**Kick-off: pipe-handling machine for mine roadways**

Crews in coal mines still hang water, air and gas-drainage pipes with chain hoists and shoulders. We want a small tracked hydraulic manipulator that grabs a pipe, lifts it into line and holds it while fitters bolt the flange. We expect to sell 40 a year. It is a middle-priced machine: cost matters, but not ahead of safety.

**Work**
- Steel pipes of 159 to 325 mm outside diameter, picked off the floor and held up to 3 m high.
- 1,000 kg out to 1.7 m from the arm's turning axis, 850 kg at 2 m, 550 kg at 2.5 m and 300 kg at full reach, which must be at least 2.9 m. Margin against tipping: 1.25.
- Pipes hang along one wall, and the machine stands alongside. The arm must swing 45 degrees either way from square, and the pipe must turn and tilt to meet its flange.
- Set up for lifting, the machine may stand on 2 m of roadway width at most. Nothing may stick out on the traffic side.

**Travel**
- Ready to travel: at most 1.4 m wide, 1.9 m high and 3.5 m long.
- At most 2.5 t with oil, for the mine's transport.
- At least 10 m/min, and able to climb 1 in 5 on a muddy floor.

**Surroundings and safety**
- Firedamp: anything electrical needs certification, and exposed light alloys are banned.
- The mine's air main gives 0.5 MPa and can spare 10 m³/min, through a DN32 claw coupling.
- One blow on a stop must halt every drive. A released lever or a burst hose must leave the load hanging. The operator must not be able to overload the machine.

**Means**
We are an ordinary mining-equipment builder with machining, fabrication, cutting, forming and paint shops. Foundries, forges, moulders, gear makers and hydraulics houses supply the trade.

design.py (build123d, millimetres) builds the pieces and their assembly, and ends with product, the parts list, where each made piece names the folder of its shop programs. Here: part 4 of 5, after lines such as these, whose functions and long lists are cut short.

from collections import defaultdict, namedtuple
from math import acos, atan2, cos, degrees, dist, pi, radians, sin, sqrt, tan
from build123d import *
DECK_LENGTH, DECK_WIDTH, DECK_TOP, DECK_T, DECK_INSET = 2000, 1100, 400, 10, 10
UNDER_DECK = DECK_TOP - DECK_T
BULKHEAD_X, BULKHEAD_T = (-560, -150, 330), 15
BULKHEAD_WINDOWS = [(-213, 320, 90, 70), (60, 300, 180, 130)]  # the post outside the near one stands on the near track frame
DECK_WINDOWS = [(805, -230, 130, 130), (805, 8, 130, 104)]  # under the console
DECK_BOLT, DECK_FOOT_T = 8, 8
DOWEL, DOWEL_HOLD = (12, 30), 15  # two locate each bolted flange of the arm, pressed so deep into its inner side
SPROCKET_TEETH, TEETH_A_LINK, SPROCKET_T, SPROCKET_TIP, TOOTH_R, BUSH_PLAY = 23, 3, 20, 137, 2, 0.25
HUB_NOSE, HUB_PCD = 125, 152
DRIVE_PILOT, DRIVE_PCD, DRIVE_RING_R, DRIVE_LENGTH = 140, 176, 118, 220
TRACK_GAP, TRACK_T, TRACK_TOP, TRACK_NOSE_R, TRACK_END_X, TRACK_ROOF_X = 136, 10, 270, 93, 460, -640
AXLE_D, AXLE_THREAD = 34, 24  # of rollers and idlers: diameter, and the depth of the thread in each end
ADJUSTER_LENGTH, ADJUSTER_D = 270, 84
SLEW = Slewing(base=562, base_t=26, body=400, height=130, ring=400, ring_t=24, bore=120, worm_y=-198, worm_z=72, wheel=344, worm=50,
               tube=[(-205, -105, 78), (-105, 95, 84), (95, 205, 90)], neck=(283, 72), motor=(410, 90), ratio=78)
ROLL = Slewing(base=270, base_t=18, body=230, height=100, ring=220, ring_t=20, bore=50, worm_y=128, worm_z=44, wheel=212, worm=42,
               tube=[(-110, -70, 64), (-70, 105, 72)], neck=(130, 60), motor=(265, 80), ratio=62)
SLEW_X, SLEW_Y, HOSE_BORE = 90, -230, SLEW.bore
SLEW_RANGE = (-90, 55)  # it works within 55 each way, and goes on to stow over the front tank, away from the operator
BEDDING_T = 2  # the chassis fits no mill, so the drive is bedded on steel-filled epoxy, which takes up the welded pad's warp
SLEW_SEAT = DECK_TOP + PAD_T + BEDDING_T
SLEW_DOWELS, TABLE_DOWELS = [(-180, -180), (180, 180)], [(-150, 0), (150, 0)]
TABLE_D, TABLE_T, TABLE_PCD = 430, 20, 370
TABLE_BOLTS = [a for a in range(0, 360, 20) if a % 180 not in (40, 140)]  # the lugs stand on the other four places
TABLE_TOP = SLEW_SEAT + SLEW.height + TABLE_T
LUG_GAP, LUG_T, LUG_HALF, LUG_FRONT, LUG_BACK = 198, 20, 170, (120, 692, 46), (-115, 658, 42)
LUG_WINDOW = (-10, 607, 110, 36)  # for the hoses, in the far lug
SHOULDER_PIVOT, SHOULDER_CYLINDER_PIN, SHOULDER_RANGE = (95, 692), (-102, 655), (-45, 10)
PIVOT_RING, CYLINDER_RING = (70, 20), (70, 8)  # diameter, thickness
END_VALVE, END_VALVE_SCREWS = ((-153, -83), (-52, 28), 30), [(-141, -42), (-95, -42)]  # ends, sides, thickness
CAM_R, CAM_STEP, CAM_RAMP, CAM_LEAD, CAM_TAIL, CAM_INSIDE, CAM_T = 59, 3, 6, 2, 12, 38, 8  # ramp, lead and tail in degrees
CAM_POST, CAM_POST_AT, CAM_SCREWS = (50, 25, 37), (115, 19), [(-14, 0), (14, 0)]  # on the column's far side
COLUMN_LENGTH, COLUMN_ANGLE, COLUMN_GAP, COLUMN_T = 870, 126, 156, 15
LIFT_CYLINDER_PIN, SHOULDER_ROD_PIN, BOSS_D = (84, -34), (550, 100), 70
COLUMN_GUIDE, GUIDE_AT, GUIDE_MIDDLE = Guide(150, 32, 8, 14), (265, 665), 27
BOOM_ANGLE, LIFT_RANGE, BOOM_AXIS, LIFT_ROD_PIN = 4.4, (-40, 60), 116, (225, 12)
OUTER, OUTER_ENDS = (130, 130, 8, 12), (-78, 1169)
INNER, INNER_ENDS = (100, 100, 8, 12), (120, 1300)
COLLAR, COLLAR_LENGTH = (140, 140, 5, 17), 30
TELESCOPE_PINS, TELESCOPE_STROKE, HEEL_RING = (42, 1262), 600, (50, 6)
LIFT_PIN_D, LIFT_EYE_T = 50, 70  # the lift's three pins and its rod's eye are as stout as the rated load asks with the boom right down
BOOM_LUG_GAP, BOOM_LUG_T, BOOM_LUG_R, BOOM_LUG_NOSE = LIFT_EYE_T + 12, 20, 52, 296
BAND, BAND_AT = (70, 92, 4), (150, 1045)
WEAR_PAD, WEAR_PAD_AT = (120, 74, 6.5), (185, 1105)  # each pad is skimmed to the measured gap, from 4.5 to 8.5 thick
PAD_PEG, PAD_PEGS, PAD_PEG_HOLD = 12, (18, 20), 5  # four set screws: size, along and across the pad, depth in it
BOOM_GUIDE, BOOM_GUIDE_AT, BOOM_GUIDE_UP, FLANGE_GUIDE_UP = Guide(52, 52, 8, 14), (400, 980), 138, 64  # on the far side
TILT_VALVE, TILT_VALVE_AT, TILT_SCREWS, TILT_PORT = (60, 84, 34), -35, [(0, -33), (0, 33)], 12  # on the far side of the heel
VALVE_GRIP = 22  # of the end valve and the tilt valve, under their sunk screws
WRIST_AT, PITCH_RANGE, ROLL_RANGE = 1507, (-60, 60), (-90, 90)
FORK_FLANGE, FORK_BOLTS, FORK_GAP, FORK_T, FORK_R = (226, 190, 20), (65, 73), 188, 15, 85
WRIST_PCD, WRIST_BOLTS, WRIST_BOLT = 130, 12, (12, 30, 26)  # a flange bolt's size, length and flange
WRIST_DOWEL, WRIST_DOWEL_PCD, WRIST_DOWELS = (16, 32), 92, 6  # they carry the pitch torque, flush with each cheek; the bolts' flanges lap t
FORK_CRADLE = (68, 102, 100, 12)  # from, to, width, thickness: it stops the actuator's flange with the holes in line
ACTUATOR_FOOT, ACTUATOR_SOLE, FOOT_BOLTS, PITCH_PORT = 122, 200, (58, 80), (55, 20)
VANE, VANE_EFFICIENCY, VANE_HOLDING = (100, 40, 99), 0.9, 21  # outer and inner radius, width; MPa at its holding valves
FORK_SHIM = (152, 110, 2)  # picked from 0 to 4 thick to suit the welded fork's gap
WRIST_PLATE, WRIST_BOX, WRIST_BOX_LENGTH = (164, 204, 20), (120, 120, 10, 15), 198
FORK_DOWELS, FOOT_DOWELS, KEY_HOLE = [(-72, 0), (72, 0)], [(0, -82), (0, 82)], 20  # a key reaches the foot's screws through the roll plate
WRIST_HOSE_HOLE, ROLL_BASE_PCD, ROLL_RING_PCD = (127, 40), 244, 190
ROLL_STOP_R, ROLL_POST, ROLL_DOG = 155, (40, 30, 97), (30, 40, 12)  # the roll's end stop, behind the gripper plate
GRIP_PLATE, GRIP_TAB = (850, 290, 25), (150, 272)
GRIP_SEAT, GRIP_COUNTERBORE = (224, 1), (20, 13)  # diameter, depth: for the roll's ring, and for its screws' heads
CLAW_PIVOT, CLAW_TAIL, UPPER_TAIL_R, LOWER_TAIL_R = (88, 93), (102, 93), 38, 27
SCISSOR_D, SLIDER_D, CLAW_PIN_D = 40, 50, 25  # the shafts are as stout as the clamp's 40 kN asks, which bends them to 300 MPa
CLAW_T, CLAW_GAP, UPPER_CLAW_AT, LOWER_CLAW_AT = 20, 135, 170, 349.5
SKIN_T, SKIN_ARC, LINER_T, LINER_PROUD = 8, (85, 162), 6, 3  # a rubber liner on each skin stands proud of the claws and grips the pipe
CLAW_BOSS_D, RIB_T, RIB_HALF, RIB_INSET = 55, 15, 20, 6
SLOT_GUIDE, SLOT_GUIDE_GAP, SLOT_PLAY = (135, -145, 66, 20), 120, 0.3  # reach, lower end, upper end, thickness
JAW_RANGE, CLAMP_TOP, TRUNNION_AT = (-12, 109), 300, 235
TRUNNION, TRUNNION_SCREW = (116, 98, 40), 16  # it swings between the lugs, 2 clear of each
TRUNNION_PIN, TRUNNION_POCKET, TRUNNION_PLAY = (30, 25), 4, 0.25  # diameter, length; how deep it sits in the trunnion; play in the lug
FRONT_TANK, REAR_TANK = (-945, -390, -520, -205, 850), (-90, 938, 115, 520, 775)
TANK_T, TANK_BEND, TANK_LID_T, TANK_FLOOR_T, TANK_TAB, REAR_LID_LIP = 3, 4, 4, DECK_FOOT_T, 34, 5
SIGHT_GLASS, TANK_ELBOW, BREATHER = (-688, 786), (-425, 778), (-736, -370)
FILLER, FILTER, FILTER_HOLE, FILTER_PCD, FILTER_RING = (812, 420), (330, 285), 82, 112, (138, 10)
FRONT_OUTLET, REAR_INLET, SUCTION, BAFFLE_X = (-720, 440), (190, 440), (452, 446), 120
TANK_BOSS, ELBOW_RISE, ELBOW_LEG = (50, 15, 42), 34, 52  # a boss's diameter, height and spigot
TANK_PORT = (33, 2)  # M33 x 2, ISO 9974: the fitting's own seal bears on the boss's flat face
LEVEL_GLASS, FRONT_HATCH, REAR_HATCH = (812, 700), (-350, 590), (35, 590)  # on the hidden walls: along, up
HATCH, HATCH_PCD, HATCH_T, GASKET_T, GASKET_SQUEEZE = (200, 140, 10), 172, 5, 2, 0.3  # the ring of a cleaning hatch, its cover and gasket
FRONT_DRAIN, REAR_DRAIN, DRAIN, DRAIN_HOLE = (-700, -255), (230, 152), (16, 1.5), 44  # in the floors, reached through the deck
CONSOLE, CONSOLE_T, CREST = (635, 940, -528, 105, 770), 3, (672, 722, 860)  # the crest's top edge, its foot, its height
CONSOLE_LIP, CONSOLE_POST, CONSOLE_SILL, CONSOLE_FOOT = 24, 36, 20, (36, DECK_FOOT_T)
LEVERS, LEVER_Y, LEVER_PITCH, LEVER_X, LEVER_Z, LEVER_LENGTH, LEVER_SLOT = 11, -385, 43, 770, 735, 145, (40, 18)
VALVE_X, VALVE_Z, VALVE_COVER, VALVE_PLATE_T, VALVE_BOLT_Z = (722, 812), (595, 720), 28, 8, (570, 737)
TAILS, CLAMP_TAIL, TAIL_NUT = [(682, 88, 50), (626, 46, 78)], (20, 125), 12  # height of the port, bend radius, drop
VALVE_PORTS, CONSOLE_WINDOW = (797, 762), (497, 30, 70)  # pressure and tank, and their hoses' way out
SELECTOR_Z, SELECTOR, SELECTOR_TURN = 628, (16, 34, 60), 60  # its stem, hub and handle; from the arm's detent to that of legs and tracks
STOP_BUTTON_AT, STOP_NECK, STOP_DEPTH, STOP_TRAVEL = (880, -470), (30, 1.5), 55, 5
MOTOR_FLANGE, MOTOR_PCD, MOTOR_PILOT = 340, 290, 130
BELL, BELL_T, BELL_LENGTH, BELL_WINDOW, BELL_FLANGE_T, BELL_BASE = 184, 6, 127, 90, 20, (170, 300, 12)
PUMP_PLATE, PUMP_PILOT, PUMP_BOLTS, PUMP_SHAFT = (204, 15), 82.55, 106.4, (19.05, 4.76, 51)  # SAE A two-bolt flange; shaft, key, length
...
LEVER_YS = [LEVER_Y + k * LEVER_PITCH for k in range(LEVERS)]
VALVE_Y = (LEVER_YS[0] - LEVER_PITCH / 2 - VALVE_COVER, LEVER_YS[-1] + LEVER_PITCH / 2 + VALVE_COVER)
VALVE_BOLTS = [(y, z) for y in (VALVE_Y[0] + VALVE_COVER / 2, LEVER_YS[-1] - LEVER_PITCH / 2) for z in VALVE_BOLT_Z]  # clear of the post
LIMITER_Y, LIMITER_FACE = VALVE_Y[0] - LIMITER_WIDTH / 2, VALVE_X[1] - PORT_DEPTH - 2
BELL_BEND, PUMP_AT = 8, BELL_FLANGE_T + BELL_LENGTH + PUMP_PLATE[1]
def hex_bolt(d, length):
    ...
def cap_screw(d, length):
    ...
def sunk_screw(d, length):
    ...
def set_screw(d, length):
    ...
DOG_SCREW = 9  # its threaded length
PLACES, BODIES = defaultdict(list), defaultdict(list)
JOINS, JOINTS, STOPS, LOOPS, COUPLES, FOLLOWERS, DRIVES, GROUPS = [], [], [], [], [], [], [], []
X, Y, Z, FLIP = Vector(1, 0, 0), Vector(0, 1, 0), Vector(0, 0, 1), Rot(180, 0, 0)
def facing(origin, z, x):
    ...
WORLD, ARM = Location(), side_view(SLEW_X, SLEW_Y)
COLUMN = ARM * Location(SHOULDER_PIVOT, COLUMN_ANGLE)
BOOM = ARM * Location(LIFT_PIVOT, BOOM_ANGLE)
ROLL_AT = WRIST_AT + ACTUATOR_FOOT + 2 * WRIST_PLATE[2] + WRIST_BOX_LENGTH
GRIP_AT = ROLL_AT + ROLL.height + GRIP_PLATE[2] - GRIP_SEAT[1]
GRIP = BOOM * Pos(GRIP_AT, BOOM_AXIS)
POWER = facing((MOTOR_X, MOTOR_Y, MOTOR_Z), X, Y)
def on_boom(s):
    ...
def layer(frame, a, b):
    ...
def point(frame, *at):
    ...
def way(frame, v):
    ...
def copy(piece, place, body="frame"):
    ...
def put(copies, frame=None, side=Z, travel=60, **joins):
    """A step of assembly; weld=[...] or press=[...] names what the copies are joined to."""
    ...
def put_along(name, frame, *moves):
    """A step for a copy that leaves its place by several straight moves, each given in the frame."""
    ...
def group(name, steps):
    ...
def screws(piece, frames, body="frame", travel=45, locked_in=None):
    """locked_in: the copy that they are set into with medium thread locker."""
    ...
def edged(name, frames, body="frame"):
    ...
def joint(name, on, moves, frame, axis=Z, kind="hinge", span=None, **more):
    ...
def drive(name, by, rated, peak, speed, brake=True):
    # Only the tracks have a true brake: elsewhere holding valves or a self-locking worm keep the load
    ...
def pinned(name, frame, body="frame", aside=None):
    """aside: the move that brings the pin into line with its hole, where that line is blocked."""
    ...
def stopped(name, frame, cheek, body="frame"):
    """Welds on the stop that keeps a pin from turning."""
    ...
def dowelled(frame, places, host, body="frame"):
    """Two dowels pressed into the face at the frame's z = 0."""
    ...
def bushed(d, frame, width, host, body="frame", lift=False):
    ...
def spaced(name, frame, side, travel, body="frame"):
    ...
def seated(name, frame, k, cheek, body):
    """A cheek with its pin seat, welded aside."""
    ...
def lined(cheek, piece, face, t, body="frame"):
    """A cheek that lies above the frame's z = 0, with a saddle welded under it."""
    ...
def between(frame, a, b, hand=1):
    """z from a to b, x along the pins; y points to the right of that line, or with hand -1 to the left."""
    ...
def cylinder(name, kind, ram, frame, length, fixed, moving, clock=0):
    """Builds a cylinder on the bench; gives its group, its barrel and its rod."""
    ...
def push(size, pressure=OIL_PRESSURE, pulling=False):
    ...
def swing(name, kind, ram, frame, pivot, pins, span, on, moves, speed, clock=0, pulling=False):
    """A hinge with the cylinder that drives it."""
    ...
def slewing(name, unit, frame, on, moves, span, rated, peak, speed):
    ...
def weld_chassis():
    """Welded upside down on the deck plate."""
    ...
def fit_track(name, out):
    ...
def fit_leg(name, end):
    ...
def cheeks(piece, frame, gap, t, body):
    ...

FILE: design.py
def fit_turntable():
    base, top = Pos(SLEW_X, SLEW_Y, SLEW_SEAT), Pos(SLEW_X, SLEW_Y, TABLE_TOP)
    parts = slewing("slew", SLEW, base, "frame", "turntable", SLEW_RANGE, 6000, 6500, 8)
    table = copy("Turntable", top * Pos(0, 0, -TABLE_T), "turntable")
    steps = [put(table)]
    for k, piece in ((-1, "Near lug"), (1, "Far lug")):
        face = k * (LUG_GAP / 2 + LUG_T)
        the_lug = copy(piece, layer(ARM, k * LUG_GAP / 2, face), "turntable")
        rings = [copy(ring_piece, layer(ARM * Pos(*at), face, face + k * size[1]), "turntable") for ring_piece, at,
                 size in (("Pivot ring", SHOULDER_PIVOT, PIVOT_RING), ("Cylinder ring", SHOULDER_CYLINDER_PIN, CYLINDER_RING))]
        JOINS.append([the_lug, table, "weld"])
        steps += [put(seated("Lug pin seat", ARM * Pos(*SHOULDER_CYLINDER_PIN), k, the_lug, "turntable"), WORLD),
                  put(rings, ARM, Z * k, 30, weld=[the_lug])]
    steps += [stopped(pin_name, ARM * Pos(*at), far_ring, "turntable")
              for pin_name, at, far_ring in zip(("Shoulder pin", "Turntable pin"), (SHOULDER_PIVOT, SHOULDER_CYLINDER_PIN), rings)]
    steps.append(edged("Lug trim", [ARM * Pos(*LUG_WINDOW[:2], LUG_GAP / 2)], "turntable"))
    STOPS.extend({"joint": "slew", "at": end, "between": [table, "Stop arm-1"]} for end in SLEW_RANGE)
    pad = base * Pos(0, 0, -BEDDING_T)
    return [dowelled(pad, SLEW_DOWELS, "Slew pad-1"), {**put(copy("Slew bedding", pad), glue=["Slew pad-1"]), "in_place": "poured"},
            {"put": parts, "path": [[0, 0, DOWEL_HOLD + 2], [0, -150, 0], [0, 0, 200]]},
            screws("Slew bolt", [base * Pos(*p, SLEW.base_t) for p in SLEW_BOLTS], travel=50),
            dowelled(base * Pos(0, 0, SLEW.height), TABLE_DOWELS, parts[1], "turntable"), put(group("turntable", steps), WORLD),
            screws("Flange bolt", [top * Pos(*polar(TABLE_PCD / 2, a + 90)) for a in TABLE_BOLTS], "turntable")]


# Each is turned so that its grease hole lies on the neutral axis
COLUMN_PINS = [COLUMN * Location(at, 90) for at in (SHOULDER_ROD_PIN, LIFT_CYLINDER_PIN, (COLUMN_LENGTH, 0))]


def fit_column():
    sides, the_boss = cheeks("Column side", COLUMN, COLUMN_GAP, COLUMN_T, "column"), copy("Column boss", COLUMN, "column")
    webs = [copy(piece, COLUMN * Pos(0, 0, -COLUMN_GAP / 2), "column") for piece in ("Column web", "Column back")]
    low, high = ARM * Pos(*SHOULDER_CYLINDER_PIN), COLUMN * Pos(*SHOULDER_ROD_PIN)
    near, far = (seated("Column pin seat", high, k, side, "column") for k, side in zip((-1, 1), sides))
    JOINS.extend([sides[1], web, "weld"] for web in webs)
    steps = [put(near), put(webs, COLUMN, Z, weld=[sides[0]]), put(far, COLUMN, Z), put(the_boss, COLUMN, Z, 190, weld=sides)]
    for k, side in zip((-1, 1), sides):
        steps.append(put([copy("Column guide", COLUMN * facing((a, GUIDE_MIDDLE, k * (COLUMN_GAP / 2 + COLUMN_T)), Z * k, X),
                               "column") for a in GUIDE_AT], COLUMN, Z * k, 20, weld=[side]))
    steps += [stopped(name, at, sides[1], "column") for name, at in zip(("Column pin", "Lift pin", "Lift pin"), COLUMN_PINS)]
    post = COLUMN * Pos(*CAM_POST_AT, COLUMN_GAP / 2 + COLUMN_T)
    steps.append(put(copy("Cam post", post, "column"), COLUMN, Z, 20, weld=[sides[1]]))
    column = group("column", steps + bushed(40, COLUMN, boss_length("Column boss"), the_boss, "column"))
    shoulder = swing("shoulder", "Shoulder", SHOULDER, ARM, SHOULDER_PIVOT, SHOULDER_PINS, SHOULDER_RANGE, "turntable", "column", 30, clock=-40,
                     pulling=True)
    return [put(column, ARM, Y, 150), *pinned("Shoulder pin", ARM * Pos(*SHOULDER_PIVOT), "turntable"), put(shoulder, ARM, -X, 260),
            *pinned("Turntable pin", low, "turntable"), *pinned("Column pin", COLUMN_PINS[0], "column")]


def fit_end_valve():
    seat, face = ARM * Pos(*SHOULDER_PIVOT, LUG_GAP / 2 + LUG_T), COLUMN * Pos(0, 0, COLUMN_GAP / 2 + COLUMN_T + CAM_POST[2])
    cam, valve = copy("Shoulder cam", face, "column"), [copy("End valve", seat, "turntable"), copy("End plunger", seat, "end plunger")]
    joint("end plunger", "turntable", "end plunger", seat * Pos(END_VALVE[0][1], 0, END_VALVE[2] / 2), X, "slide", (-CAM_STEP - 1, CAM_STEP + 1))
    FOLLOWERS.append({"joint": "end plunger", "between": [valve[1], cam], "toward": 1})
    return [put(cam, COLUMN, Z, 20), screws("Cam screw", [face * Pos(*shifted(p, CAM_POST_AT), CAM_T) for p in CAM_SCREWS], "column"),
            put(valve, ARM, Z, 40), screws("Block screw", [seat * Pos(*p, VALVE_GRIP) for p in END_VALVE_SCREWS], "turntable")]


def wear_pads(s, above, peg_top, host, body):
    """Four pads round the inner tube, each with the four set screws in the host tube that peg it."""
    seats = [on_boom(s) * Rot(0, 0, a) * facing((0, INNER[1] / 2 + above, 0), Y, Z) for a in range(0, 360, 90)]
    return [(copy("Wear pad", seat, body), seat, screws("Pad peg", [seat * Pos(*p, peg_top) for p in corners_of(*PAD_PEGS)], body, 15, host))
            for seat in seats]


def fit_boom():
    heel, nose = (BOOM * Pos(s, BOOM_AXIS) for s in TELESCOPE_PINS)
    outer, lugs, the_boss = copy("Outer boom", on_boom(OUTER_ENDS[0]), "boom"), cheeks("Boom lug", BOOM, BOOM_LUG_GAP, BOOM_LUG_T,
            "boom"), copy("Boom boss", BOOM, "boom")
    steps = [put(outer), put(lugs, BOOM, -Y, weld=[outer]), put(the_boss, BOOM, Z, 150, weld=lugs),
             put(copy("Collar", on_boom(OUTER_ENDS[1] - COLLAR_LENGTH), "boom"), BOOM, X, 40, weld=[outer])]
    for k in (-1, 1):
        face = k * OUTER[0] / 2
        plates = [copy("Boom band", layer(BOOM * Pos(s, BOOM_AXIS), face, face + k * BAND[2]), "boom") for s in BAND_AT] + [copy("Heel ring",
                layer(heel, face, face + k * HEEL_RING[1]), "boom")]
        steps.append(put(plates, BOOM, Z * k, 20, weld=[outer]))
    steps.append(put([copy("Boom guide", BOOM * Pos(s, BOOM_GUIDE_UP, OUTER[0] / 2), "boom") for s in BOOM_GUIDE_AT], BOOM, Z, 20, weld=[outer]))
    steps.append(stopped("Lift rod pin", BOOM * Pos(*LIFT_ROD_PIN), lugs[1], "boom"))
    steps += bushed(LIFT_PIN_D, BOOM, boss_length("Boom boss"), the_boss, "boom", lift=True)

    line, inner = between(BOOM, *((s, BOOM_AXIS) for s in TELESCOPE_PINS)), copy("Inner boom", on_boom(INNER_ENDS[0]), "inner boom")
    built, the_barrel, the_rod = cylinder("telescope", "Telescope", TELESCOPE, line, TELESCOPE.closed, "boom", "inner boom", -45)
    flange = copy("Boom flange", on_boom(INNER_ENDS[1]), "inner boom")
    guide = copy("Boom guide", BOOM * Pos(INNER_ENDS[1] + FORK_FLANGE[2] / 2, FLANGE_GUIDE_UP, FORK_FLANGE[0] / 2), "inner boom")
    slider = [put(inner), put(flange, BOOM, X, weld=[inner]), put(guide, BOOM, Z, 20, weld=[flange]),
              put(built, BOOM, -X, 1200), *pinned("Inner boom pin", nose, "inner boom")]
    for pad, seat, pegs in wear_pads(WEAR_PAD_AT[0], 0, PAD_PEG_HOLD, inner, "inner boom"):
        slider += [pegs, put(pad, seat, Z, 10)]
    front = wear_pads(WEAR_PAD_AT[1], (OUTER[1] - INNER[1]) / 2 - OUTER[2] - WEAR_PAD[2], WEAR_PAD[2] + OUTER[2] - 1, outer, "boom")
    steps += [put([group("inner boom", slider), *(pad for pad, _, _ in front)], BOOM, X, 1180), *(pegs for _, _, pegs in front),
              spaced("Heel spacer", heel, -X, 150, "boom"), *pinned("Heel pin", heel, "boom")]
    tilt = BOOM * Pos(TILT_VALVE_AT, BOOM_AXIS, OUTER[0] / 2)
    steps += [put(copy("Tilt valve", tilt, "boom"), BOOM, Z, 20), screws("Block screw", [tilt * Pos(*p, VALVE_GRIP) for p in TILT_SCREWS], "boom")]
    joint("telescope", "boom", "inner boom", line, kind="slide", span=(0, TELESCOPE_STROKE))
    drive("telescope", [the_barrel, the_rod], push(MID), push(MID, MID.hold), 80)

    lift = swing("lift", "Lift", LIFT, ARM, LIFT_PIVOT, LIFT_PINS, LIFT_RANGE, "column", "boom", 30)
    return [put(lift, COLUMN, X * 0.5 - Y, 200), *pinned("Lift pin", COLUMN_PINS[1], "column"),
            put(group("boom", steps), BOOM, Y, 130), *pinned("Lift pin", COLUMN_PINS[2], "column"),
            *pinned("Lift rod pin", BOOM * Pos(*LIFT_ROD_PIN), "boom")]


def fit_wrist():
    axis, fork_at = BOOM * Pos(WRIST_AT, BOOM_AXIS), INNER_ENDS[1] + FORK_FLANGE[2]
    flange, sides = copy("Fork flange", on_boom(fork_at), "inner boom"), cheeks("Fork cheek", axis, FORK_GAP, FORK_T, "inner boom")
    actuator = [copy("Pitch shaft", axis, "inner boom"), copy("Pitch housing", axis, "wrist")]
    joint("wrist pitch", "inner boom", "wrist", axis, span=PITCH_RANGE)
    swept = (VANE[0] ** 2 - VANE[1] ** 2) * VANE[2] / 1000  # cm3 a radian, which is N m a MPa
    drive("wrist pitch", actuator, swept * OIL_PRESSURE * VANE_EFFICIENCY, swept * VANE_HOLDING, 15)
    foot, back = WRIST_AT + ACTUATOR_FOOT, on_boom(ROLL_AT - WRIST_PLATE[2])
    plate, box, disc = (copy(piece, on_boom(s), "wrist") for piece,
                        s in (("Wrist plate", foot), ("Wrist box", foot + WRIST_PLATE[2]), ("Roll plate", ROLL_AT - WRIST_PLATE[2])))
    parts = slewing("wrist roll", ROLL, on_boom(ROLL_AT), "wrist", "gripper", ROLL_RANGE, 3000, 3300, 8)
    shims = cheeks("Fork shim", axis, 2 * ACTUATOR_HALF, FORK_SHIM[2], "inner boom")
    # The post goes on last, once the roll drive's seat has been faced
    wrist = [put(box), put(plate, BOOM, -X, weld=[box]), put(disc, BOOM, X, weld=[box]),
             put(copy("Roll post", on_boom(ROLL_AT) * Pos(0, -ROLL_STOP_R), "wrist"), BOOM, X, weld=[disc]),
             edged(f"Grommet {WRIST_HOSE_HOLE[1]}", [BOOM * Pos(foot + WRIST_PLATE[2] + WRIST_HOSE_HOLE[0], BOOM_AXIS,
                                                                WRIST_BOX[0] / 2 - WRIST_BOX[2])], "wrist")]
    faces = [axis * turn * Pos(0, 0, FORK_GAP / 2) for turn in (FLIP, WORLD)]
    cradled = [lined(side, "Fork cradle", face * Rot(0, 0, 180), FORK_CRADLE[3], "inner boom") for side, face in zip(sides, faces)]
    JOINS.extend([side, flange, "weld"] for side in sides)
    dowels = lambda face: [copy("Wrist dowel", face * Pos(*p, FORK_T - WRIST_DOWEL[1]), "inner boom") for p in ring_of(WRIST_DOWEL_PCD, WRIST_DOWELS)]
    return [dowelled(on_boom(fork_at), FORK_DOWELS, "Boom flange-1", "inner boom"),
            put(group("fork", [put(flange), *(put(side, BOOM, X) for side in cradled)]), BOOM, X),
            screws("Fork screw", [on_boom(fork_at + FORK_FLANGE[2]) * Pos(*p) for p in FORK_BOLT_PLACES], "inner boom"), put(actuator, BOOM, X, 210),
            put(shims, BOOM, X, 200), *(put(dowels(face), face, Z, WRIST_DOWEL[1] + 5, press=[side]) for side, face in zip(sides, faces)),
            *(screws("Wrist bolt", [face * Pos(*p, FORK_T) for p in ring_of(WRIST_PCD, WRIST_BOLTS)], "inner boom") for face in faces),
            dowelled(on_boom(foot), FOOT_DOWELS, actuator[1], "wrist"), put(group("wrist", wrist), BOOM, X),
            screws("Fork screw", [on_boom(foot + WRIST_PLATE[2]) * Pos(*p) for p in corners_of(*FOOT_BOLTS)], "wrist"),
            dowelled(on_boom(ROLL_AT), ROLL_DOWELS, disc, "wrist"), put(parts, BOOM, X),
            *(put_along(copy("Roll screw", back * Pos(*p) * FLIP, "wrist"), back, Z * -45, Vector(p)) for p in ROLL_SCREWS)]


def claw_pair(name, frame, upper, head=None):
    """Two claws with their skin, liner and sleeves; frame is at the shared shaft, midway between them. Gives the group and the screw that locks its shaft."""
    piece, body = ("Upper claw", "upper claws") if upper else ("Lower claw", "lower claws")
    claws, start = cheeks(piece, frame, CLAW_GAP, CLAW_T, body), frame * Pos(0, 0, -CLAW_GAP / 2)
    sleeves = [("Tail sleeve", SLIDER_D, start * Location((-CLAW_TAIL[0], -CLAW_TAIL[1]), -90))] * upper + [("Claw sleeve", SCISSOR_D, start * Rot(0, 0, -90))]
    inside = [copy("Claw skin", start, body), *(copy(tube_piece, at, body) for tube_piece, _, at in sleeves)]
    on_sleeve = lambda at, r: [at * facing((r, 0, CLAW_GAP / 2), X, Z)]
    steps = [put(claws[0]), put(inside, frame, Z, weld=[claws[0]]), put(claws[1], frame, Z, weld=inside)]
    if upper:
        steps += [put(copy("Claw bush", end, body), end, -Z, 30, press=[host])
                  for host, end in zip(claws, (f * Pos(0, 0, -CLAW_GAP / 2 - CLAW_T) for f in (frame, frame * FLIP)))]
        steps.append(screws("Grease nipple", on_sleeve(sleeves[1][2], sleeve_d(SCISSOR_D) / 2), body, 10))
    else:
        steps.append(stopped("Claw pin", head, claws[int((head.position - GRIP.position).dot(Vector(way(GRIP, Z))) > 0)], body))
    steps.append(put(copy("Claw liner", start * Pos(0, 0, 1), body), frame, Vector(polar(-1, sum(SKIN_ARC) / 2)), 30, glue=[inside[0]]))
    _, d, at = sleeves[0]
    return group(name, steps), screws("Shaft screw", on_sleeve(at, (d - PIN_PLAY) / 2 + 1 + DOG_SCREW), body, 15, inside[1])

def fit_gripper():
    plate = copy("Gripper plate", on_boom(GRIP_AT - GRIP_PLATE[2]), "gripper")
    guides, lugs = (cheeks(piece, GRIP, SLOT_GUIDE_GAP, SLOT_GUIDE[3], "gripper") for piece in ("Slot guide", "Trunnion lug"))
    steps, bushes = [put(plate), put(guides, GRIP, X, weld=[plate]), *(put(a, GRIP, X, 140, weld=[plate, b]) for a, b in zip(lugs, guides))], []
    for k in (-1, 1):
        half, at = boss_length("Claw boss") / 2 - RIB_INSET, GRIP * Pos(*CLAW_PIVOT, k * LOWER_CLAW_AT)
        ribs = [copy(piece, layer(GRIP, k * (LOWER_CLAW_AT + side * half), k * (LOWER_CLAW_AT + side * (half - RIB_T))), "gripper") for piece,
                side in (("Inner rib", -1), ("End rib", 1))]
        the_boss = copy("Claw boss", at, "gripper")
        steps += [put(ribs, GRIP, X, weld=[plate]), put(the_boss, GRIP, X, weld=ribs)]
        bushes += bushed(25, at, boss_length("Claw boss"), the_boss, "gripper")
    for k, end in zip((1, -1), ROLL_RANGE):
        dog = copy("Roll dog", on_boom(GRIP_AT - GRIP_PLATE[2] - ROLL_DOG[2]) * Pos(k * ROLL_STOP_R, (ROLL_POST[0] + ROLL_DOG[1]) / 2), "gripper")
        steps.append(put(dog, GRIP, -X, weld=[plate]))
        STOPS.append({"joint": "wrist roll", "at": end, "between": [dog, "Roll post-1"]})
    slider, shared = (CLAW_PIVOT[0], -CLAW_PIVOT[1]), GRIP * Pos(CLAW_PIVOT[0] + CLAW_TAIL[0], 0)
    line = between(GRIP, (CLAW_PIVOT[0], CLAMP_TOP), slider)
    trunnion = GRIP * Pos(CLAW_PIVOT[0], TRUNNION_AT)
    pockets = [trunnion * turn * Pos(0, 0, TRUNNION[0] / 2 - TRUNNION_POCKET) for turn in (WORLD, FLIP)]
    built, the_barrel, the_rod = cylinder("clamp", "Clamp", CLAMP, line, CLAMP_TOP + CLAW_PIVOT[1], "clamp barrel", "clamp rod")
    steps = [dowelled(on_boom(ROLL_AT + ROLL.height), GRIP_DOWELS, "Roll ring-1", "gripper"), put(group("gripper frame", steps + bushes), GRIP, X),
             screws("Gripper screw", [on_boom(GRIP_AT - GRIP_COUNTERBORE[1]) * Pos(*p) for p in ring_of(ROLL_RING_PCD, 6)], "gripper"),
             put(built, GRIP, X, 200),
             *(put(copy("Trunnion pin", pocket * Pos(0, 0, TRUNNION_PIN[1] / 2), "clamp barrel"), pocket, Z, 35) for pocket in pockets),
             *(screws("Trunnion screw", [pocket * Pos(0, 0, TRUNNION_PIN[1])], "clamp barrel") for pocket in pockets)]
    uppers = [claw_pair(f"upper claws {k}", shared * Pos(0, 0, k * UPPER_CLAW_AT), True) for k in (-1, 1)]
    pivots = {k: GRIP * Pos(*CLAW_PIVOT, k * LOWER_CLAW_AT) * turn for k, turn in ((-1, WORLD), (1, FLIP))}
    lowers = [claw_pair(f"lower claws {k}", shared * Pos(0, 0, k * LOWER_CLAW_AT) * FLIP, False, pivot) for k, pivot in pivots.items()]
    for (pair, _), pivot in zip(lowers, pivots.values()):
        steps += [put(pair, GRIP, X, 120), *pinned("Claw pin", pivot, "lower claws", X * 350)]
    steps += [*(put(pair, GRIP, X, 120) for pair, _ in uppers),
              put(copy("Slider shaft", GRIP * Location(slider, -90), "upper claws"), GRIP, -Z, 700),
              put(copy("Scissor shaft", shared * Rot(0, 0, 90), "lower claws"), GRIP, -Z, 880), *(screw for _, screw in uppers + lowers)]
    # The slots guide the slider shaft, and the cylinder follows it on its trunnion, so that the rod takes no side load
    joint("clamp barrel", "gripper", "clamp barrel", trunnion, span=(-1, 1))
    joint("jaws", "clamp barrel", "clamp rod", line, -Z, "slide", JAW_RANGE)
    LOOPS.append({"between": ["gripper", "upper claws"], "type": "slot", "at": point(GRIP, *slider), "axis": way(GRIP, Z), "along": way(GRIP, Y)})
    joint("upper claws", "clamp rod", "upper claws", GRIP * Pos(*slider), span=(-29, 5))
    joint("lower claws", "gripper", "lower claws", GRIP * Pos(*CLAW_PIVOT), span=(-5, 29))
    LOOPS.append({"between": ["upper claws", "lower claws"], "at": point(shared), "axis": way(GRIP, Z)})
    drive("jaws", [the_barrel, the_rod], push(SHORT, OIL_PRESSURE, True), push(SHORT, SHORT.hold, True), 45)
    return steps


def deck_bolts(places, at=(0, 0), piece="Short bolt", t=DECK_FOOT_T):
    return screws(piece, [Pos(*shifted(p, at), DECK_TOP + t) for p in places], travel=25)


def fit_tank(name, tank, ports, hatch, drain, baffle_x=None):
    """ports: (fitting, frame on the outside of the wall, the piece that it is in); hatch is such a frame too."""
    parts = {part: copy(f"{name} {part}", Pos(0, 0, z)) for part,
             z in (("floor", DECK_TOP), ("near", WALL_FOOT), ("far", WALL_FOOT), ("lid", tank[4] - TANK_LID_T))}
    steps = [put(parts["floor"]), put(parts["near"], WORLD, weld=[parts["floor"]]),
             put(parts["far"], WORLD, Z, 450, weld=[parts["floor"], parts["near"]])]
    if baffle_x:
        steps.append(put(copy("Baffle", facing((baffle_x, (tank[2] + tank[3]) / 2, WALL_FOOT + 120), X, Y)), WORLD, Z, 380,
                         weld=[parts["floor"], parts["near"], parts["far"]]))
    steps.append(put(parts["lid"], WORLD, weld=[parts["near"], parts["far"]]))
    steps += [put(copy("Tank boss", frame), frame, Z, 20, weld=[parts[part]]) for _, frame, part in ports]
    steps.append(put(copy("Hatch ring", hatch), hatch, Z, 20, weld=[parts["far"]]))
    if baffle_x:
        steps += [put(copy(piece, Pos(*at, tank[4])), WORLD, weld=[parts["lid"]]) for piece, at in (("Filler", FILLER), ("Filter ring", FILTER))]
    steps += [screws(fitting, [frame * Pos(0, 0, TANK_BOSS[1])], travel=160) for fitting, frame, _ in ports]
    cover = hatch * Pos(0, 0, HATCH[2] + GASKET_T - GASKET_SQUEEZE)
    steps += [put(copy("Hatch gasket", hatch * Pos(0, 0, HATCH[2] - GASKET_SQUEEZE / 2)), hatch, Z, 20), put(copy("Hatch cover", cover), hatch, Z, 20),
              screws("Short bolt", [cover * Pos(*p, HATCH_T) for p in HATCH_SCREWS], travel=20)]
    return [{"put": [group(name, steps)], "path": [[0, 0, 20], [0, 500 if tank is REAR_TANK else -500, 0]]}, deck_bolts(tank_bolts(tank)),
            screws("Drain plug", [Pos(*drain, DECK_TOP) * FLIP], travel=200)]


def fit_tanks():
    """The rear tank is the working one, filled to its glass, 70 under the lid. The higher front tank holds fresh oil, which a cock lets over."""
    x0, x1, y0, y1, top = FRONT_TANK
    front = [("Sight glass", facing((SIGHT_GLASS[0], y0, SIGHT_GLASS[1]), -Y, X), "near"), ("Capped elbow", facing((x1, *TANK_ELBOW), X, Z), "near"),
             ("Breather", Pos(*BREATHER, top), "lid"), ("Tank cock", facing((FRONT_OUTLET[0], y1, FRONT_OUTLET[1]), Y, -X), "far")]
    rear = [("Tank elbow", facing((REAR_TANK[0], *REAR_INLET), -X, Y), "far"), ("Strainer", facing((REAR_TANK[0], *SUCTION), -X, -Z), "far"),
            ("Sight glass", facing((LEVEL_GLASS[0], REAR_TANK[3], LEVEL_GLASS[1]), Y, X), "far")]
    seat = Pos(*FILTER, REAR_TANK[4] + FILTER_RING[1])
    return [*fit_tank("Front tank", FRONT_TANK, front, facing((x0, *FRONT_HATCH), -X, Y), FRONT_DRAIN),
            *fit_tank("Rear tank", REAR_TANK, rear, facing((REAR_HATCH[0], REAR_TANK[3], REAR_HATCH[1]), Y, X), REAR_DRAIN, BAFFLE_X),
            put(copy("Return filter", seat), WORLD, Z, 200), screws("Filter screw", [seat * Pos(*p, 8) for p in FILTER_SCREWS])]


def fit_console():
    x0, x1, y0, y1, top = CONSOLE
    view, middle, across = facing((0, 0, 0), -Y, X), (y0 + y1) / 2, lambda x, y, z: facing((x, y, z), X, Y)
    sides = [copy("Console side", view * Pos(0, 0, z)) for z in (-y0 - CONSOLE_T, -y1)]
    spans = [copy("Console desk", view * Pos(0, 0, CONSOLE_T - y1)), copy("Console front", across(x0, middle, (DECK_TOP + CREST[2] - CONSOLE_T) / 2)),
             copy("Valve plate", across(VALVE_X[0] - VALVE_PLATE_T, 0, 0))]
    feet = [copy("Console foot", Pos(x, middle, DECK_TOP)) for x in CONSOLE_FOOT_X]
    post = copy("Console post", across(x1 - CONSOLE_T, y1 - CONSOLE_T - CONSOLE_POST / 2, (DECK_TOP + top - CONSOLE_LIP) / 2))
    sill = copy("Console sill", across(x1 - CONSOLE_T, middle - CONSOLE_POST / 2, DECK_TOP + CONSOLE_SILL / 2))
    valve, levers = copy("Valve", WORLD), []
    for name, y in zip(FUNCTIONS, LEVER_YS):
        levers.append(copy("Lever", Pos(LEVER_X, y, LEVER_Z), f"{name} lever"))
        joint(f"{name} lever", "frame", f"{name} lever", Pos(LEVER_X, y, LEVER_Z), Y, span=(-15, 15), holds_by="hand")  # its spool's spring centres it
    knob = facing((LIMITER_FACE, LIMITER_Y, SELECTOR_Z), X, -Z)
    selector = copy("Selector", knob, "selector")
    joint("selector", "frame", "selector", knob, span=(0, SELECTOR_TURN), holds_by=[valve, selector])
    steps = [put(sides[0]), put([spans[0], spans[2]], WORLD, Y, weld=[sides[0]]), put(sides[1], WORLD, Y, weld=[spans[0], spans[2]]),
             put(spans[1], WORLD, -X, weld=[*sides, spans[0]]), put(post, WORLD, X, weld=[sides[1], spans[0]]),
             put(sill, WORLD, X, weld=[sides[0], post]), put(feet[0], WORLD, -X, weld=[spans[1]]), put(feet[1], WORLD, X, weld=[sill, post]),
             edged("Console trim", [across(x0, VALVE_Y[1] - VALVE_COVER / 2, CONSOLE_WINDOW[0])]),
             {"put": [valve, selector, *levers], "path": [[0, 0, -136], [0, -31, 0], [300, 0, 0]]},
             screws("Valve screw", [across(VALVE_X[0] + 12, *p) for p in VALVE_BOLTS], travel=250)]
    seat = Pos(*STOP_BUTTON_AT, top)
    stop = [copy("Stop valve", seat), copy("Stop button", seat, "stop button")]
    steps += [put(stop, WORLD, Z, STOP_DEPTH + 5), screws("Stop nut", [seat * Pos(0, 0, -CONSOLE_T) * FLIP], travel=STOP_DEPTH)]
    joint("stop button", "frame", "stop button", seat, -Z, "slide", (0, STOP_TRAVEL), holds_by=stop)
    for piece, (z, _, _) in zip(("Short tail", "Long tail"), TAILS[::-1]):
        steps.append(screws(piece, [facing((VALVE_X[1], y, z), X, Z) for y in LEVER_YS], travel=12))
    return [put(group("console", steps), WORLD, Z, 400), deck_bolts(CONSOLE_BOLTS)]


# The two track levers stand side by side, and keep the legs' levers away from the arm's
FUNCTIONS = ["lift", "shoulder", "wrist pitch", "wrist roll", "jaws", "telescope", "slew", "near track", "far track", "front leg", "rear leg"]


def fit_power_unit():
    base, flange = copy("Bell base", Pos(*BELL_BASE_AT, DECK_TOP)), copy("Bell flange", POWER)
    halves = [copy("Bell half", POWER * Pos(0, 0, BELL_FLANGE_T) * Rot(0, 0, a)) for a in (0, 180)]
    motor, motor_shaft, coupling = copy("Air motor", POWER), copy("Motor shaft", POWER, "pump shaft"), copy("Coupling", POWER, "pump shaft")
    pump, pump_shaft = copy("Pump", POWER), copy("Pump shaft", POWER, "pump shaft")
    JOINS.append([pump_shaft, coupling, "press"])
    unit = group("power unit", [
        put(flange), put(copy("Coupling guard", POWER * Pos(0, 0, BELL_FLANGE_T)), POWER, weld=[flange]),
        put(halves[0], POWER, Y, 200, weld=[flange]), put(halves[1], POWER, -Y, 200, weld=[flange, halves[0]]),
        put(copy("Pump plate", POWER * Pos(0, 0, PUMP_AT - PUMP_PLATE[1])), POWER, weld=halves),
        put(base, WORLD, -Z, weld=[flange]), put(group("air motor", [put([motor, motor_shaft]), put(coupling, POWER, press=[motor_shaft])]),
                                                 POWER, -Z, 200),
        screws("Motor bolt", [POWER * Pos(*p, BELL_FLANGE_T) for p in ring_of(MOTOR_PCD, 4)]), put([pump, pump_shaft], POWER, Z, 80),
        screws("Pump screw", [POWER * Pos(*p, PUMP_AT + 12) for p in ring_of(PUMP_BOLTS, 2)], travel=28)])
    joint("pump", "frame", "pump shaft", POWER)
    drive("pump", [motor, motor_shaft], 50, 75, 8640, False)
    under = Pos(*AIR_VALVE_AT, UNDER_DECK)
    return [put(unit, WORLD, Z, 200), deck_bolts(BELL_BOLTS, BELL_BASE_AT, "Base bolt", BELL_BASE[2]),
            put(copy("Silencer", Pos(*SILENCER_AT, DECK_TOP)), WORLD), deck_bolts(SILENCER_BOLTS, SILENCER_AT),
            put(copy("Air unit", Pos(*AIR_UNIT_AT, DECK_TOP)), WORLD), deck_bolts(AIR_UNIT_BOLTS, AIR_UNIT_AT),
            {"put": [copy("Air valve", under)], "path": [[0, 0, -35], [200, 0, 0]]},
            screws("Base bolt", [under * Pos(*p, -12) * FLIP for p in AIR_VALVE_BOLTS], travel=240)]


def lay_out():
    steps = [put(group("chassis", weld_chassis())), *fit_track("near", 1), *fit_track("far", -1), *fit_leg("front leg", -1), *fit_leg("rear leg", 1),
             *fit_power_unit(), *fit_turntable(), *fit_column(), *fit_end_valve(), *fit_tanks(), *fit_console(), *fit_boom(),
             *fit_wrist(), *fit_gripper()]
    return GROUPS + steps


def threads(d, pitch, start, end, places=((0, 0),), male=False, axes="xyz"):
    """Threads along the last of the axes, at places given on the first two."""
    spot = lambda *values: [dict(zip(axes, values))[a] for a in "xyz"]
    return [{"male": male, "d": d, "pitch": pitch, "from": spot(*p, start), "to": spot(*p, end)} for p in places]


def made(piece, finish, material="structural steel S355", **more):
    return piece, {"folder": piece.lower().replace(" ", "_"), "material": material, "finish": finish, **more}


def bought(piece, name, finish=None, grams=None, material="steel", **more):
    return piece, {"bought": name, **({"finish": finish, "material": material} if finish else {}), **({"grams": grams} if grams else {}), **more}


ORANGE, PALE, GREY, DARK, BLACK = "#d9560c paint", "#dcdcdc paint", "#7c7c7c paint", "#484844 paint", "#232323 paint"


RAMS = {"Lift": (LIFT, ORANGE), "Shoulder": (SHOULDER, ORANGE), "Leg": (LEG, DARK), "Telescope": (TELESCOPE, DARK), "Clamp": (CLAMP, GREY)}


def barrel_thread(ram):
    return threads(*ram.size.thread, barrel_length(ram), barrel_length(ram) - ram.size.gland[0] + RELIEF)


def gland_thread(ram):
    return threads(*ram.size.thread, -ram.size.gland[0], -RELIEF, male=True)

def piece_list():
    stud, port_stud = threads(*PORT, 0, -10, male=True), threads(*TANK_PORT, 0, -12, male=True)
    travel = "track drive: planetary gearbox 25:1 with orbital motor 25 cm3 and spring brake"
    slew, roll = (f"slewing drive: worm reducer {unit.ratio}:1 with orbital motor {size} cm3" for unit, size in ((SLEW, 160), (ROLL, 100)))
    pitch = "double-vane rotary actuator 120 deg, 0.83 l/rad, with holding valves"
    air, pump = "radial piston air motor 7.5 kW, 1440 rpm at 0.5 MPa", "gear pump 16 cm3, 16 MPa, SAE A"
    valve = (f"crane valve, 11 spring-centred sections, 45 l/min, relief {OIL_PRESSURE} MPa, port reliefs 9 MPa on slew and roll, "
             f"detented arm or chassis selector, moment limiter with gauge, set to {LIMITER_PRESSURE} and {BACKSTOP_PRESSURE} MPa on the legs "
             f"and {LEGS_UP_PRESSURE} MPa off them, legs locked down over {LEGS_UP_PRESSURE} MPa, sensing ports for {STOUT.hold} MPa")
    end_valve = "end-of-stroke valve, three positions, with spring-loaded roller plunger and return checks, ports M14x1.5, 40 l/min, 31 MPa"
    (eye_thread, eye_pitch, eye_hold), neck = ROD_THREAD, rod_length(CLAMP)
    roller, idler = (f"{kind} for 101.6 chain, hardened, oil-filled, with face seals" for kind in ("track roller", "track idler"))
    stop = "emergency stop: latching 3/2 air pilot valve with mushroom button, M30"
    axle_threads = lambda d, pitch, half: [t for k in (-1, 1) for t in threads(d, pitch, k * half, k * (half - AXLE_THREAD))]
    return dict([
        *(made(p, GREY) for p in ("Side rail", "End rail", "Corner rail", "Track outer", "Track inner", "Track rib", "Track wall", "Track end",
                                  "Yoke guide", "Yoke arm", "Yoke back", "Axle saddle")),
        *(made(p, DARK) for p in ("Deck", "Main beam", "Far beam", "Beam diaphragm", "Tie", "Bulkhead", "Stop post", "Stop arm")),
        *(made(p, PALE) for p in ("Stub", "Stub diaphragm", "Leg bracket", "Leg boss", "Upper claw", "Lower claw", "Claw skin")),
        made("Claw sleeve", DARK), made("Tail sleeve", DARK), made("Claw liner", "#dcdcdc plastic", "rubber NBR"), made("Pin stop", ORANGE),
        *(made(p, ORANGE) for p in (
            "Slew pad", "Leg side", *SEATS, "Foot", "Turntable", "Near lug", "Far lug", "Pivot ring", "Cylinder ring", "Column side", "Column web",
            "Column back", "Column boss", "Column guide", "Boom guide", "Leg bridge", "Cam post", "Fork cradle",
            "Outer boom", "Inner boom", "Collar", "Boom band", "Heel ring", "Boom lug", "Boom boss", "Boom flange", "Fork flange", "Fork cheek",
            "Wrist plate", "Wrist box", "Roll plate", "Roll post", "Roll dog",
            "Gripper plate", "Inner rib", "End rib", "Claw boss", "Trunnion lug", "Bell flange", "Bell base", "Pump plate")),
        *(made(p, ORANGE, "mild steel S235") for p in ("Leg cover", "Bell half", "Coupling guard")),
        made("Slot guide", ORANGE, "wear steel 450 HB"), *(made(p, "stainless", "stainless steel 304") for p in ("Fork shim", "Axle shim")),
        made("Shoulder cam", ORANGE, "wear steel 450 HB"),
        *(made(f"{tank} tank {part}", PALE, "mild steel S235") for tank in ("Front", "Rear") for part in ("floor", "near", "far", "lid")),
        *(made(p, PALE, "mild steel S235") for p in ("Baffle", "Filter ring", "Console side", "Console front", "Console desk", "Console post",
                                                     "Console sill", "Console foot", "Valve plate", "Hatch ring", "Hatch cover")),
        made("Hatch gasket", "black rubber", "rubber NBR"),
        made("Tank boss", DARK, "mild steel S235"), made("Sprocket", GREY, "wear steel 450 HB"), made("Track roof", GREY, "wear steel 450 HB"),
        made("Wear pad", "white plastic", "acetal (POM)"),
        *(made(p, "zinc steel", "alloy steel 42CrMo4") for p in (*PINS, *SHAFTS, "Trunnion pin")),
        *(made(p, "zinc steel", "mild steel S235") for p in SPACERS),
        *(made(f"Pin cap {d}", "zinc steel", "mild steel S235") for d in PIN_HEAD),
        *(made(p, "bronze", "phosphor bronze") for p in (*(f"Bush {d}" for d in BUSHES), "Lift bush", "Claw bush")),
        *(made(f"{kind} barrel", paint, threads=barrel_thread(ram)) for kind, (ram, paint) in RAMS.items()),
        *(made(f"{kind} rod", "chrome", "alloy steel 42CrMo4") for kind in RAMS if kind != "Clamp"),
        made("Clamp rod", "chrome", "alloy steel 42CrMo4", threads=threads(eye_thread, eye_pitch, neck + eye_hold, neck + 2 * eye_pitch, male=True)),
        made("Clamp eye", GREY, threads=threads(eye_thread, eye_pitch, -CLAMP.eye_foot, -BUSHES[SHORT.pin].seat / 2, [(0, SHORT.eye[2] / 2)], axes="yzx")),
        *(made(f"{kind} gland", paint, "ductile iron", threads=gland_thread(ram)) for kind, (ram, paint) in RAMS.items()),
        *(made(ram.base, paint) for ram, paint in RAMS.values()),
        *(made(p, GREY) for p in ("Arm eye", "Leg eye", "Long eye", "Trunnion")),
        *(piece for s in (HUGE, BIG, STOUT, MID) for piece in (
            made(f"Piston {s.bore}", "cast iron", "ductile iron"),
            bought(f"Gland ring {s.bore}", f"ORING {o_ring_bore(s):g}x{s.cord:g}", "black rubber", material="rubber NBR"),
            bought(f"Back-up ring {s.bore}", f"split back-up ring for {s.bore} mm", "white plastic", material="PTFE", flexible=True),
            bought(f"Guide ring {s.bore}", f"split guide ring for {s.bore} mm", "brown plastic", material="phenolic laminate", flexible=True),
            bought(f"Piston seal {s.bore}", f"polyurethane piston seal for {s.bore} mm, 40 MPa", "blue plastic", material="TPU"))),
        *(piece for s in (BIG, MID) for piece in (
            bought(f"Stub ring {s.stub[0]}", f"ORING {s.stub[0]}x{STUB_CORD}", "black rubber", material="rubber NBR"),
            bought(f"Piston nut {s.stub[0]}", "all-metal lock nut M{}x{}".format(*s.stub), "zinc steel", threads=threads(*s.stub, 0, s.nut)))),
        *(piece for s in (HUGE, BIG, MID, SHORT) for piece in (
            bought(f"Rod seal {s.rod}", f"polyurethane rod seal for {s.rod} mm, 40 MPa", "blue plastic", material="TPU"),
            bought(f"Wiper {s.rod}", f"NBR wiper for {s.rod} mm", "black rubber", material="rubber NBR"))),
        *(bought(p, "rubber grommet" if "Grommet" in p else "rubber edge trim, cut to length", "black rubber", material="rubber NBR") for p in TRIMS),
        bought("Grease nipple", "flush grease nipple M10x1, DIN 3405", "black steel", threads=threads(*NIPPLE[:2], 0, -6, male=True)),
        bought("Weld elbow", "weld-on elbow DN6 with union nut, 35 MPa", "zinc steel"),
        bought("Socket elbow", "weld-on elbow DN6 with brazing socket, 35 MPa", "zinc steel"),
        bought("Weld port", "weld-on port M14x1.5", "zinc steel", threads=threads(*PORT, WELD_BOSS, WELD_BOSS - PORT_DEPTH)),
        bought("Port block", "weld-on port block DN8 for 145 tube, 35 MPa", ORANGE),
        bought("Holding valve", "double counterbalance valve on a hollow screw, ports and gauge port M14x1.5, 40 l/min, 35 MPa", ORANGE, 1300,
               threads=stud + threads(*PORT, -HOLDING_BLOCK[0], PORT_DEPTH - HOLDING_BLOCK[0], [(HOLDING_GAUGE, HOLDING_LANE)], axes="yzx")),
        bought("Clamp valve", "double counterbalance valve on a hollow screw, ports M14x1.5, 40 l/min, 35 MPa", ORANGE, 1300, threads=stud),
        bought("Heel valve", "double counterbalance valve on a hollow screw, face ports M14x1.5, 40 l/min, 35 MPa", "zinc steel", 2100, threads=stud),
        bought("Lock valve", "double pilot-operated check valve on a hollow screw, ports M14x1.5, 35 MPa", DARK,
               threads=stud + threads(*PORT, LOCK_BLOCK[2], LOCK_BLOCK[2] - PORT_DEPTH, LOCK_PORT_PLACES)),
        bought("Hose end", "straight hose end DN6 with swivel nut and stud M14x1.5", "zinc steel", threads=stud),
        bought("Isolator", "piston gauge isolator 1:1, 4 cm3, preloaded to 0.3 MPa, stud M14x1.5, 40 MPa", "black steel", threads=stud),
        bought("End valve", end_valve, "zinc steel", 1100), bought("End plunger", end_valve, "steel", 60),
        bought("Tilt valve", "pendulum-operated 2/2 pilot valve, oil-damped, steel, 21 MPa", "zinc steel", 1100),
        bought("Slew bedding", "steel-filled epoxy resin for bedding slewing rings, poured, 160 MPa in compression", "dark grey plastic", 700, "resin"),
        *(bought(p, f"hose tail 90 deg with swivel nut and straight stud M14x1.5, {kind}", "zinc steel", threads=stud) for p,
          kind in (("Long tail", "long"), ("Short tail", "short"), ("Clamp tail", "extra long"))),
        bought("Track chain", "steel track chain, pitch 101.6, 36 links with 230 mm shoes", DARK),
        bought("Roller", roller, DARK, 3800), bought("Roller axle", roller, DARK, 1200, threads=axle_threads(16, 2, ROLLER_AXLE_HALF)),
        bought("Idler", idler, GREY, 17000), bought("Idler axle", idler, GREY, 800, threads=axle_threads(12, 1.75, IDLER_AXLE_HALF)),
        bought("Adjuster", "track adjuster with recoil spring", BLACK, 7000,
               threads=threads(16, 2, 0, 28) + threads(16, 2, ADJUSTER_LENGTH, ADJUSTER_LENGTH - 28)),
        bought("Travel motor", travel, GREY, 20000, threads=threads(12, 1.75, -TRACK_GAP / 2, 18 - TRACK_GAP / 2, ring_of(DRIVE_PCD, 6))),
        bought("Travel hub", travel, GREY, 11000, threads=threads(10, 1.5, -SPROCKET_T / 2, -SPROCKET_T / 2 - 20, ring_of(HUB_PCD, 6))),
        bought("Slew housing", slew, ORANGE, 62000), bought("Slew worm", slew, "steel", 4000), bought("Slew motor", slew, ORANGE, 7000),
        bought("Slew ring", slew, ORANGE, 38000, threads=threads(16, 2, SLEW.height, SLEW.height - SLEW.ring_t + 2,
                                                                 [polar(TABLE_PCD / 2, a + 90) for a in TABLE_BOLTS])),
        bought("Roll housing", roll, ORANGE, 15000, threads=threads(12, 1.75, 0, ROLL.base_t, ROLL_SCREWS)),
        bought("Roll worm", roll, "steel", 2500), bought("Roll motor", roll, BLACK, 5000),
        bought("Roll ring", roll, ORANGE, 12000, threads=threads(12, 1.75, ROLL.height, ROLL.height - ROLL.ring_t + 2, ring_of(ROLL_RING_PCD, 6))),
        bought("Pitch shaft", pitch, ORANGE, 11000, threads=[t for k in (-1, 1) for t in threads(12, 1.75, k * ACTUATOR_HALF, k * (ACTUATOR_HALF - 17),
                ring_of(WRIST_PCD, WRIST_BOLTS))]),
        bought("Pitch housing", pitch, ORANGE, 39000, threads=threads(16, 2, ACTUATOR_FOOT, ACTUATOR_FOOT - 26, corners_of(*FOOT_BOLTS), axes="zyx")),
        bought("Air motor", air, ORANGE, 70000, threads=threads(12, 1.75, 0, -24, ring_of(MOTOR_PCD, 4))), bought("Motor shaft", air, "steel", 1400),
        bought("Pump", pump, BLACK, 4500), bought("Pump shaft", pump, "steel", 330),
        bought("Coupling", "jaw coupling size 38, bores 35 and 19.05 with keyways", "steel", 3000),
        bought("Silencer", "exhaust silencer G1 1/2", "#b4b4b4 paint", 9000),
        bought("Air unit", "air filter, regulator with gauge and lubricator G1 1/4, iron with steel bowls", GREY, 11000),
        bought("Air valve", "shut-off and dump valve DN32, air-piloted, closed by its spring, with hand lever and claw coupling", "brass", 3400, "brass"),
        bought("Stop valve", stop, "#e8c21a paint", 260, "brass", threads=threads(*STOP_NECK, 0, -16, male=True)),
        bought("Stop button", stop, "#c0281e paint", 90, "brass"),
        bought("Stop nut", "panel nut M30x1.5", "brass", material="brass", threads=threads(*STOP_NECK, 0, 6)),
        bought("Valve", valve, DARK, 35800, threads=threads(*PORT, VALVE_X[1], VALVE_X[1] - PORT_DEPTH,
                                                            [(y, z) for y in LEVER_YS for z, _, _ in TAILS], axes="yzx")),
        bought("Lever", valve, DARK, 120), bought("Selector", valve, DARK, 320),
        bought("Sight glass", "oil sight glass M33x2, steel", "zinc steel", 240, threads=port_stud),
        bought("Breather", "tank breather M33x2", DARK, 200, threads=port_stud),
        bought("Tank elbow", "swivel hose elbow DN25 on a straight stud M33x2", "zinc steel", threads=port_stud),
        bought("Tank cock", "ball cock with swivel hose elbow DN25 on a straight stud M33x2", "zinc steel", threads=port_stud),
        bought("Drain plug", "drain plug M16x1.5 with captive seal, ISO 9974", "zinc steel", threads=threads(*DRAIN, 0, -TANK_FLOOR_T, male=True)),
        bought("Capped elbow", "swivel filling elbow with cap on a straight stud M33x2", "zinc steel", threads=port_stud),
        bought("Strainer", "screw-in suction strainer M33x2 with swivel hose elbow", "zinc steel", 500, threads=port_stud),
        bought("Filler", "weld-on filler neck with breather cap", GREY, 900),
        bought("Return filter", "tank-top return filter 63 l/min, iron head with its seal", DARK, 3600),
        bought("Dowel", "ISO2338 {}x{}".format(*DOWEL)),
        bought("Wrist dowel", "hardened pull dowel {} m6 x {}, DIN 7979".format(*WRIST_DOWEL), ORANGE),
        bought("Wrist bolt", "hexagon flange bolt M{}x{}, DIN 6921, class 10.9".format(*WRIST_BOLT), "zinc steel",
               threads=threads(WRIST_BOLT[0], 1.75, 0, -WRIST_BOLT[1], male=True)),
        bought("Shaft screw", "set screw with dog point M10x1", "black steel", threads=threads(*NIPPLE[:2], 0, -DOG_SCREW, male=True)),
        *(bought(piece, name) for piece, name in SCREWS.items())])


# Class 10.9, set screws 45H. All go in with medium thread locker; it is listed as a join only in pins and for set screws
SCREWS = {"Cap screw": "ISO10642 M8x20", "Adjuster bolt": "ISO4017 M16x35", "Travel bolt": "ISO4017 M12x25", "Sprocket screw": "ISO4762 M10x35",
          "Roller bolt": "ISO4017 M16x30", "Idler screw": "ISO10642 M12x30", "Slew bolt": "ISO4017 M16x45", "Flange bolt": "ISO4017 M16x40",
          "Pad peg": "ISO4026 M12x12", "Fork screw": "ISO4762 M16x40", "Cam screw": "ISO4762 M8x25", "Block screw": "ISO4762 M8x30",
          "Roll screw": "ISO4762 M12x35",
          "Gripper screw": "ISO4762 M12x25", "Trunnion screw": "ISO4762 M16x40", "Short bolt": "ISO4017 M8x16", "Base bolt": "ISO4017 M8x20",
          "Filter screw": "ISO4762 M6x16", "Valve screw": "ISO4762 M8x20", "Motor bolt": "ISO4017 M12x40", "Pump screw": "ISO4762 M10x25"}


def screw(piece):
    standard, size = SCREWS[piece].split(" M")
    return {"ISO4017": hex_bolt, "ISO4762": cap_screw, "ISO10642": sunk_screw, "ISO4026": set_screw}[standard](*map(int, size.split("x")))


def copies(piece, shape):
    return [place * shape for place in PLACES[piece]]


# ---------------------------------------------------------------- hoses: each is a list of corners (body, place)
HOSE, THIN_HOSE, PRESSURE_HOSE, RETURN_HOSE, SUCTION_HOSE, AIR_HOSE, HOSE_BEND = 12, 10, 18, 22, 30, 40, 3.05
PIPE, THIN_PIPE = 10, 8  # steel, from a holding valve to its cylinder's other end
SENSE_HOSE, SENSE_X, SENSE_Z, DECK_LANE_Z = 8, 755, 298, 412  # to the moment limiter
PILOT_HOSE, PILOT_X, PILOT_Y = 6, 855, 20  # to the stop button
HOSE_PITCH, TURN_Z, DROP_X = 20, (428, 458), (825, 783)  # in the console, for the long and the short tails
LANE_Z, LOW_LANE_Z, LEG_LANE, LEG_TURN_Y = (318, 338), 265, (975, 260), (-12, 48)  # under the deck
BULKHEAD_PITCH = 14  # the arm's hoses close up in the bulkhead's window
LUG_LANE, SHOULDER_LOOP = (172, 156), (130, 85)  # out from the arm's middle; backward and up
END_LANE, LEG_ARCH = (86, 70), 820  # out from the end valve's face; the height that both ends of a leg's free hoses aim at
GUIDE_LANE = (32, 16, 108)  # middle, pitch, out from the arm's middle
BOOM_LOOP, BOOM_LANES, WRIST_LANE = (260, 1085, 660), (91, 181, 140), -141  # where it starts and turns; its three runs, out from the arm's middle; under the wrist


def on(body, frame, *places):
    return [(body, (frame * Pos(*p)).position) for p in places]


def hose(d, corners, finish="black rubber"):
    """Straight from corner to corner, with a bend of three diameters' radius at each; a corner on no body is cut in one free arch."""
    spot = lambda body, p, v: [body, [round(c, 1) for c in p], [round(c, 3) for c in v]]
    ways = [(b - a).normalized() for (_, a), (_, b) in zip(corners, corners[1:])]
    through = [spot(*corners[0], ways[0])]
    for (body, p), come, go in zip(corners[1:], ways, ways[1:]):
        back = HOSE_BEND * d * tan(radians(come.get_angle(go) / 2))
        if body:
            through += [spot(body, p - come * back, come), spot(body, p + go * back, go)] if back > 1 else [spot(body, p, go)]
    return {"d": d, "finish": finish, "through": [*through, spot(*corners[-1], ways[-1])]}


def alongside(start, spine):
    """The corners of a hose that keeps its place in a bundle; spine runs through the bundle's middle."""
    ways, corners = [(b - a).normalized() for (_, a), (_, b) in zip(spine, spine[1:])], []
    for (body, middle), come, go in zip(spine[1:], ways, ways[1:] + ways[-1:]):
        start += come * (middle - start).dot(come + go) / come.dot(come + go)
        corners.append((body, start))
    return corners


def into_elbow(body, k, lead):
    return on(body, PLACES["Weld elbow"][k], (-ELBOW_REACH - lead, 0, ELBOW_LANE), (-ELBOW_REACH, 0, ELBOW_LANE))


def valve_on(body):
    return {"shoulder barrel": PLACES["Holding valve"][0], "lift barrel": PLACES["Holding valve"][1], "clamp barrel": PLACES["Clamp valve"][0]}[body]


def into_valve(body, side, lead):
    return on(body, valve_on(body), *((-HOLDING_BLOCK[0] - run, 2 * side * HOLDING_INLET, HOLDING_LANE) for run in (lead, 0)))


def out_of_valve(body, lead):
    return on(body, valve_on(body), *((HOLDING_BLOCK[0] + run, HOLDING_OUTLET, HOLDING_LANE) for run in (0, lead)))


def link_pipes():
    """From each holding valve to the other end of its cylinder."""
    run = lambda ram, start: ram.size.base[1] + port_at(ram) - ELBOW_REACH - start
    top, x = CLAMP_TOP + TAIL_NUT + CLAMP_TAIL[0], CLAW_PIVOT[0] - SHORT.od / 2 - WELD_BOSS - HOLDING_LANE
    outlet = out_of_valve("clamp barrel", 0)[0]
    side = (outlet[1] - GRIP.position).dot(Vector(way(GRIP, Z)))
    over = on("clamp barrel", GRIP, (x, top, side), (-85, top, side * 2.8), (-85, top, 0), (CLAW_PIVOT[0] - sum(CLAMP_TAIL), top, 0))
    past = HOLDING_BLOCK[0] + CARTRIDGE[1] + 14
    shoulder = out_of_valve("shoulder barrel", past - HOLDING_BLOCK[0])
    shoulder += on("shoulder barrel", PLACES["Holding valve"][0], (past, -100, HOLDING_LANE)) + into_elbow("shoulder barrel", 2, run(SHOULDER, 180))
    telescope = on("boom", PLACES["Heel valve"][0], (*HEEL_OUTLET, SPOT_FACE[1] + 1)) + on("boom", PLACES["Socket elbow"][0], (-ELBOW_REACH, 0, SOCKET_LANE))
    lift = out_of_valve("lift barrel", 55) + on("lift barrel", PLACES["Port block"][0], (-run(LIFT, 130), 0, SOCKET_LANE), (PORT_BLOCK[0][0], 0, SOCKET_LANE))
    start, across = LOCK_BLOCK[0][1] + PORT_DEPTH, LOCK_PORTS[1]
    legs = [on(body, PLACES["Lock valve"][k], (start, across, LOCK_LANE), (start + 45, across, LOCK_LANE), (start + 100, 55, -10)) + into_elbow(body, k, 50)
            for k, body in enumerate(("front leg barrel", "rear leg barrel"))]
    return [hose(PIPE, shoulder, "zinc steel"), hose(THIN_PIPE, telescope, "zinc steel"), hose(PIPE, lift, ORANGE),
            hose(THIN_PIPE, [outlet, *over], "zinc steel"), *(hose(PIPE, leg, DARK) for leg in legs)]


def tank_elbow_end(frame, lead):
    return on("frame", frame, *((x, 0, z) for x, z in (polar(ELBOW_LEG + run, 150, (0, ELBOW_RISE)) for run in (lead, 0))))


def from_console(name, row, z):
    """From a valve section's tail (row 0 long, 1 short) through a deck window, down to z; gives the corners and the last one's y."""
    k, (port_z, r, drop) = FUNCTIONS.index(name), TAILS[row]
    x, y = VALVE_X[1] + TAIL_NUT + r, SLEW_Y + HOSE_PITCH * (k - 2.5) if k < 6 else DECK_WINDOWS[1][1] + HOSE_PITCH * (k - 8)
    return on("frame", WORLD, (x, LEVER_YS[k], port_z - r - drop), (x, LEVER_YS[k], TURN_Z[row]), (DROP_X[row], y, TURN_Z[row]),
              (DROP_X[row], y, z)), y


def up_the_bore(name, row):
    """Through a bulkhead and up the slewing drive's bore, where it is free to twist."""
    corners, y = from_console(name, row, LANE_Z[row])
    window = (BULKHEAD_X[2] + BULKHEAD_T / 2, BULKHEAD_WINDOWS[0][0] + BULKHEAD_PITCH * (y - SLEW_Y) / HOSE_PITCH)
    return corners + on("frame", WORLD, (*window, LANE_Z[row]), (SLEW_X + HOSE_PITCH * (row - 0.5), y, LANE_Z[row]))


def through_the_lug(name, row, out):
    forward, z = HOSE_PITCH * (2.5 - FUNCTIONS.index(name)), LUG_WINDOW[1] + (HOSE + 6) * (row - 0.5)
    return up_the_bore(name, row) + on("turntable", ARM, (forward, z, HOSE_PITCH * (0.5 - row)), (forward, z, out))


def up_the_column(name, row):
    """Loops behind the shoulder, then through both guides on the far side."""
    (middle, pitch, out), corners = GUIDE_LANE, through_the_lug(name, row, LUG_LANE[row])
    y, out = middle + pitch * (FUNCTIONS.index(name) - 3), out + (THIN_HOSE + 3) * (0.5 - row)
    loop = ("turntable", corners[-1][1] + Vector(0, *SHOULDER_LOOP))
    return [*corners, loop, *on("column", COLUMN, (GUIDE_AT[0] - 15, y, out), (GUIDE_AT[1] + 60, y, out))]
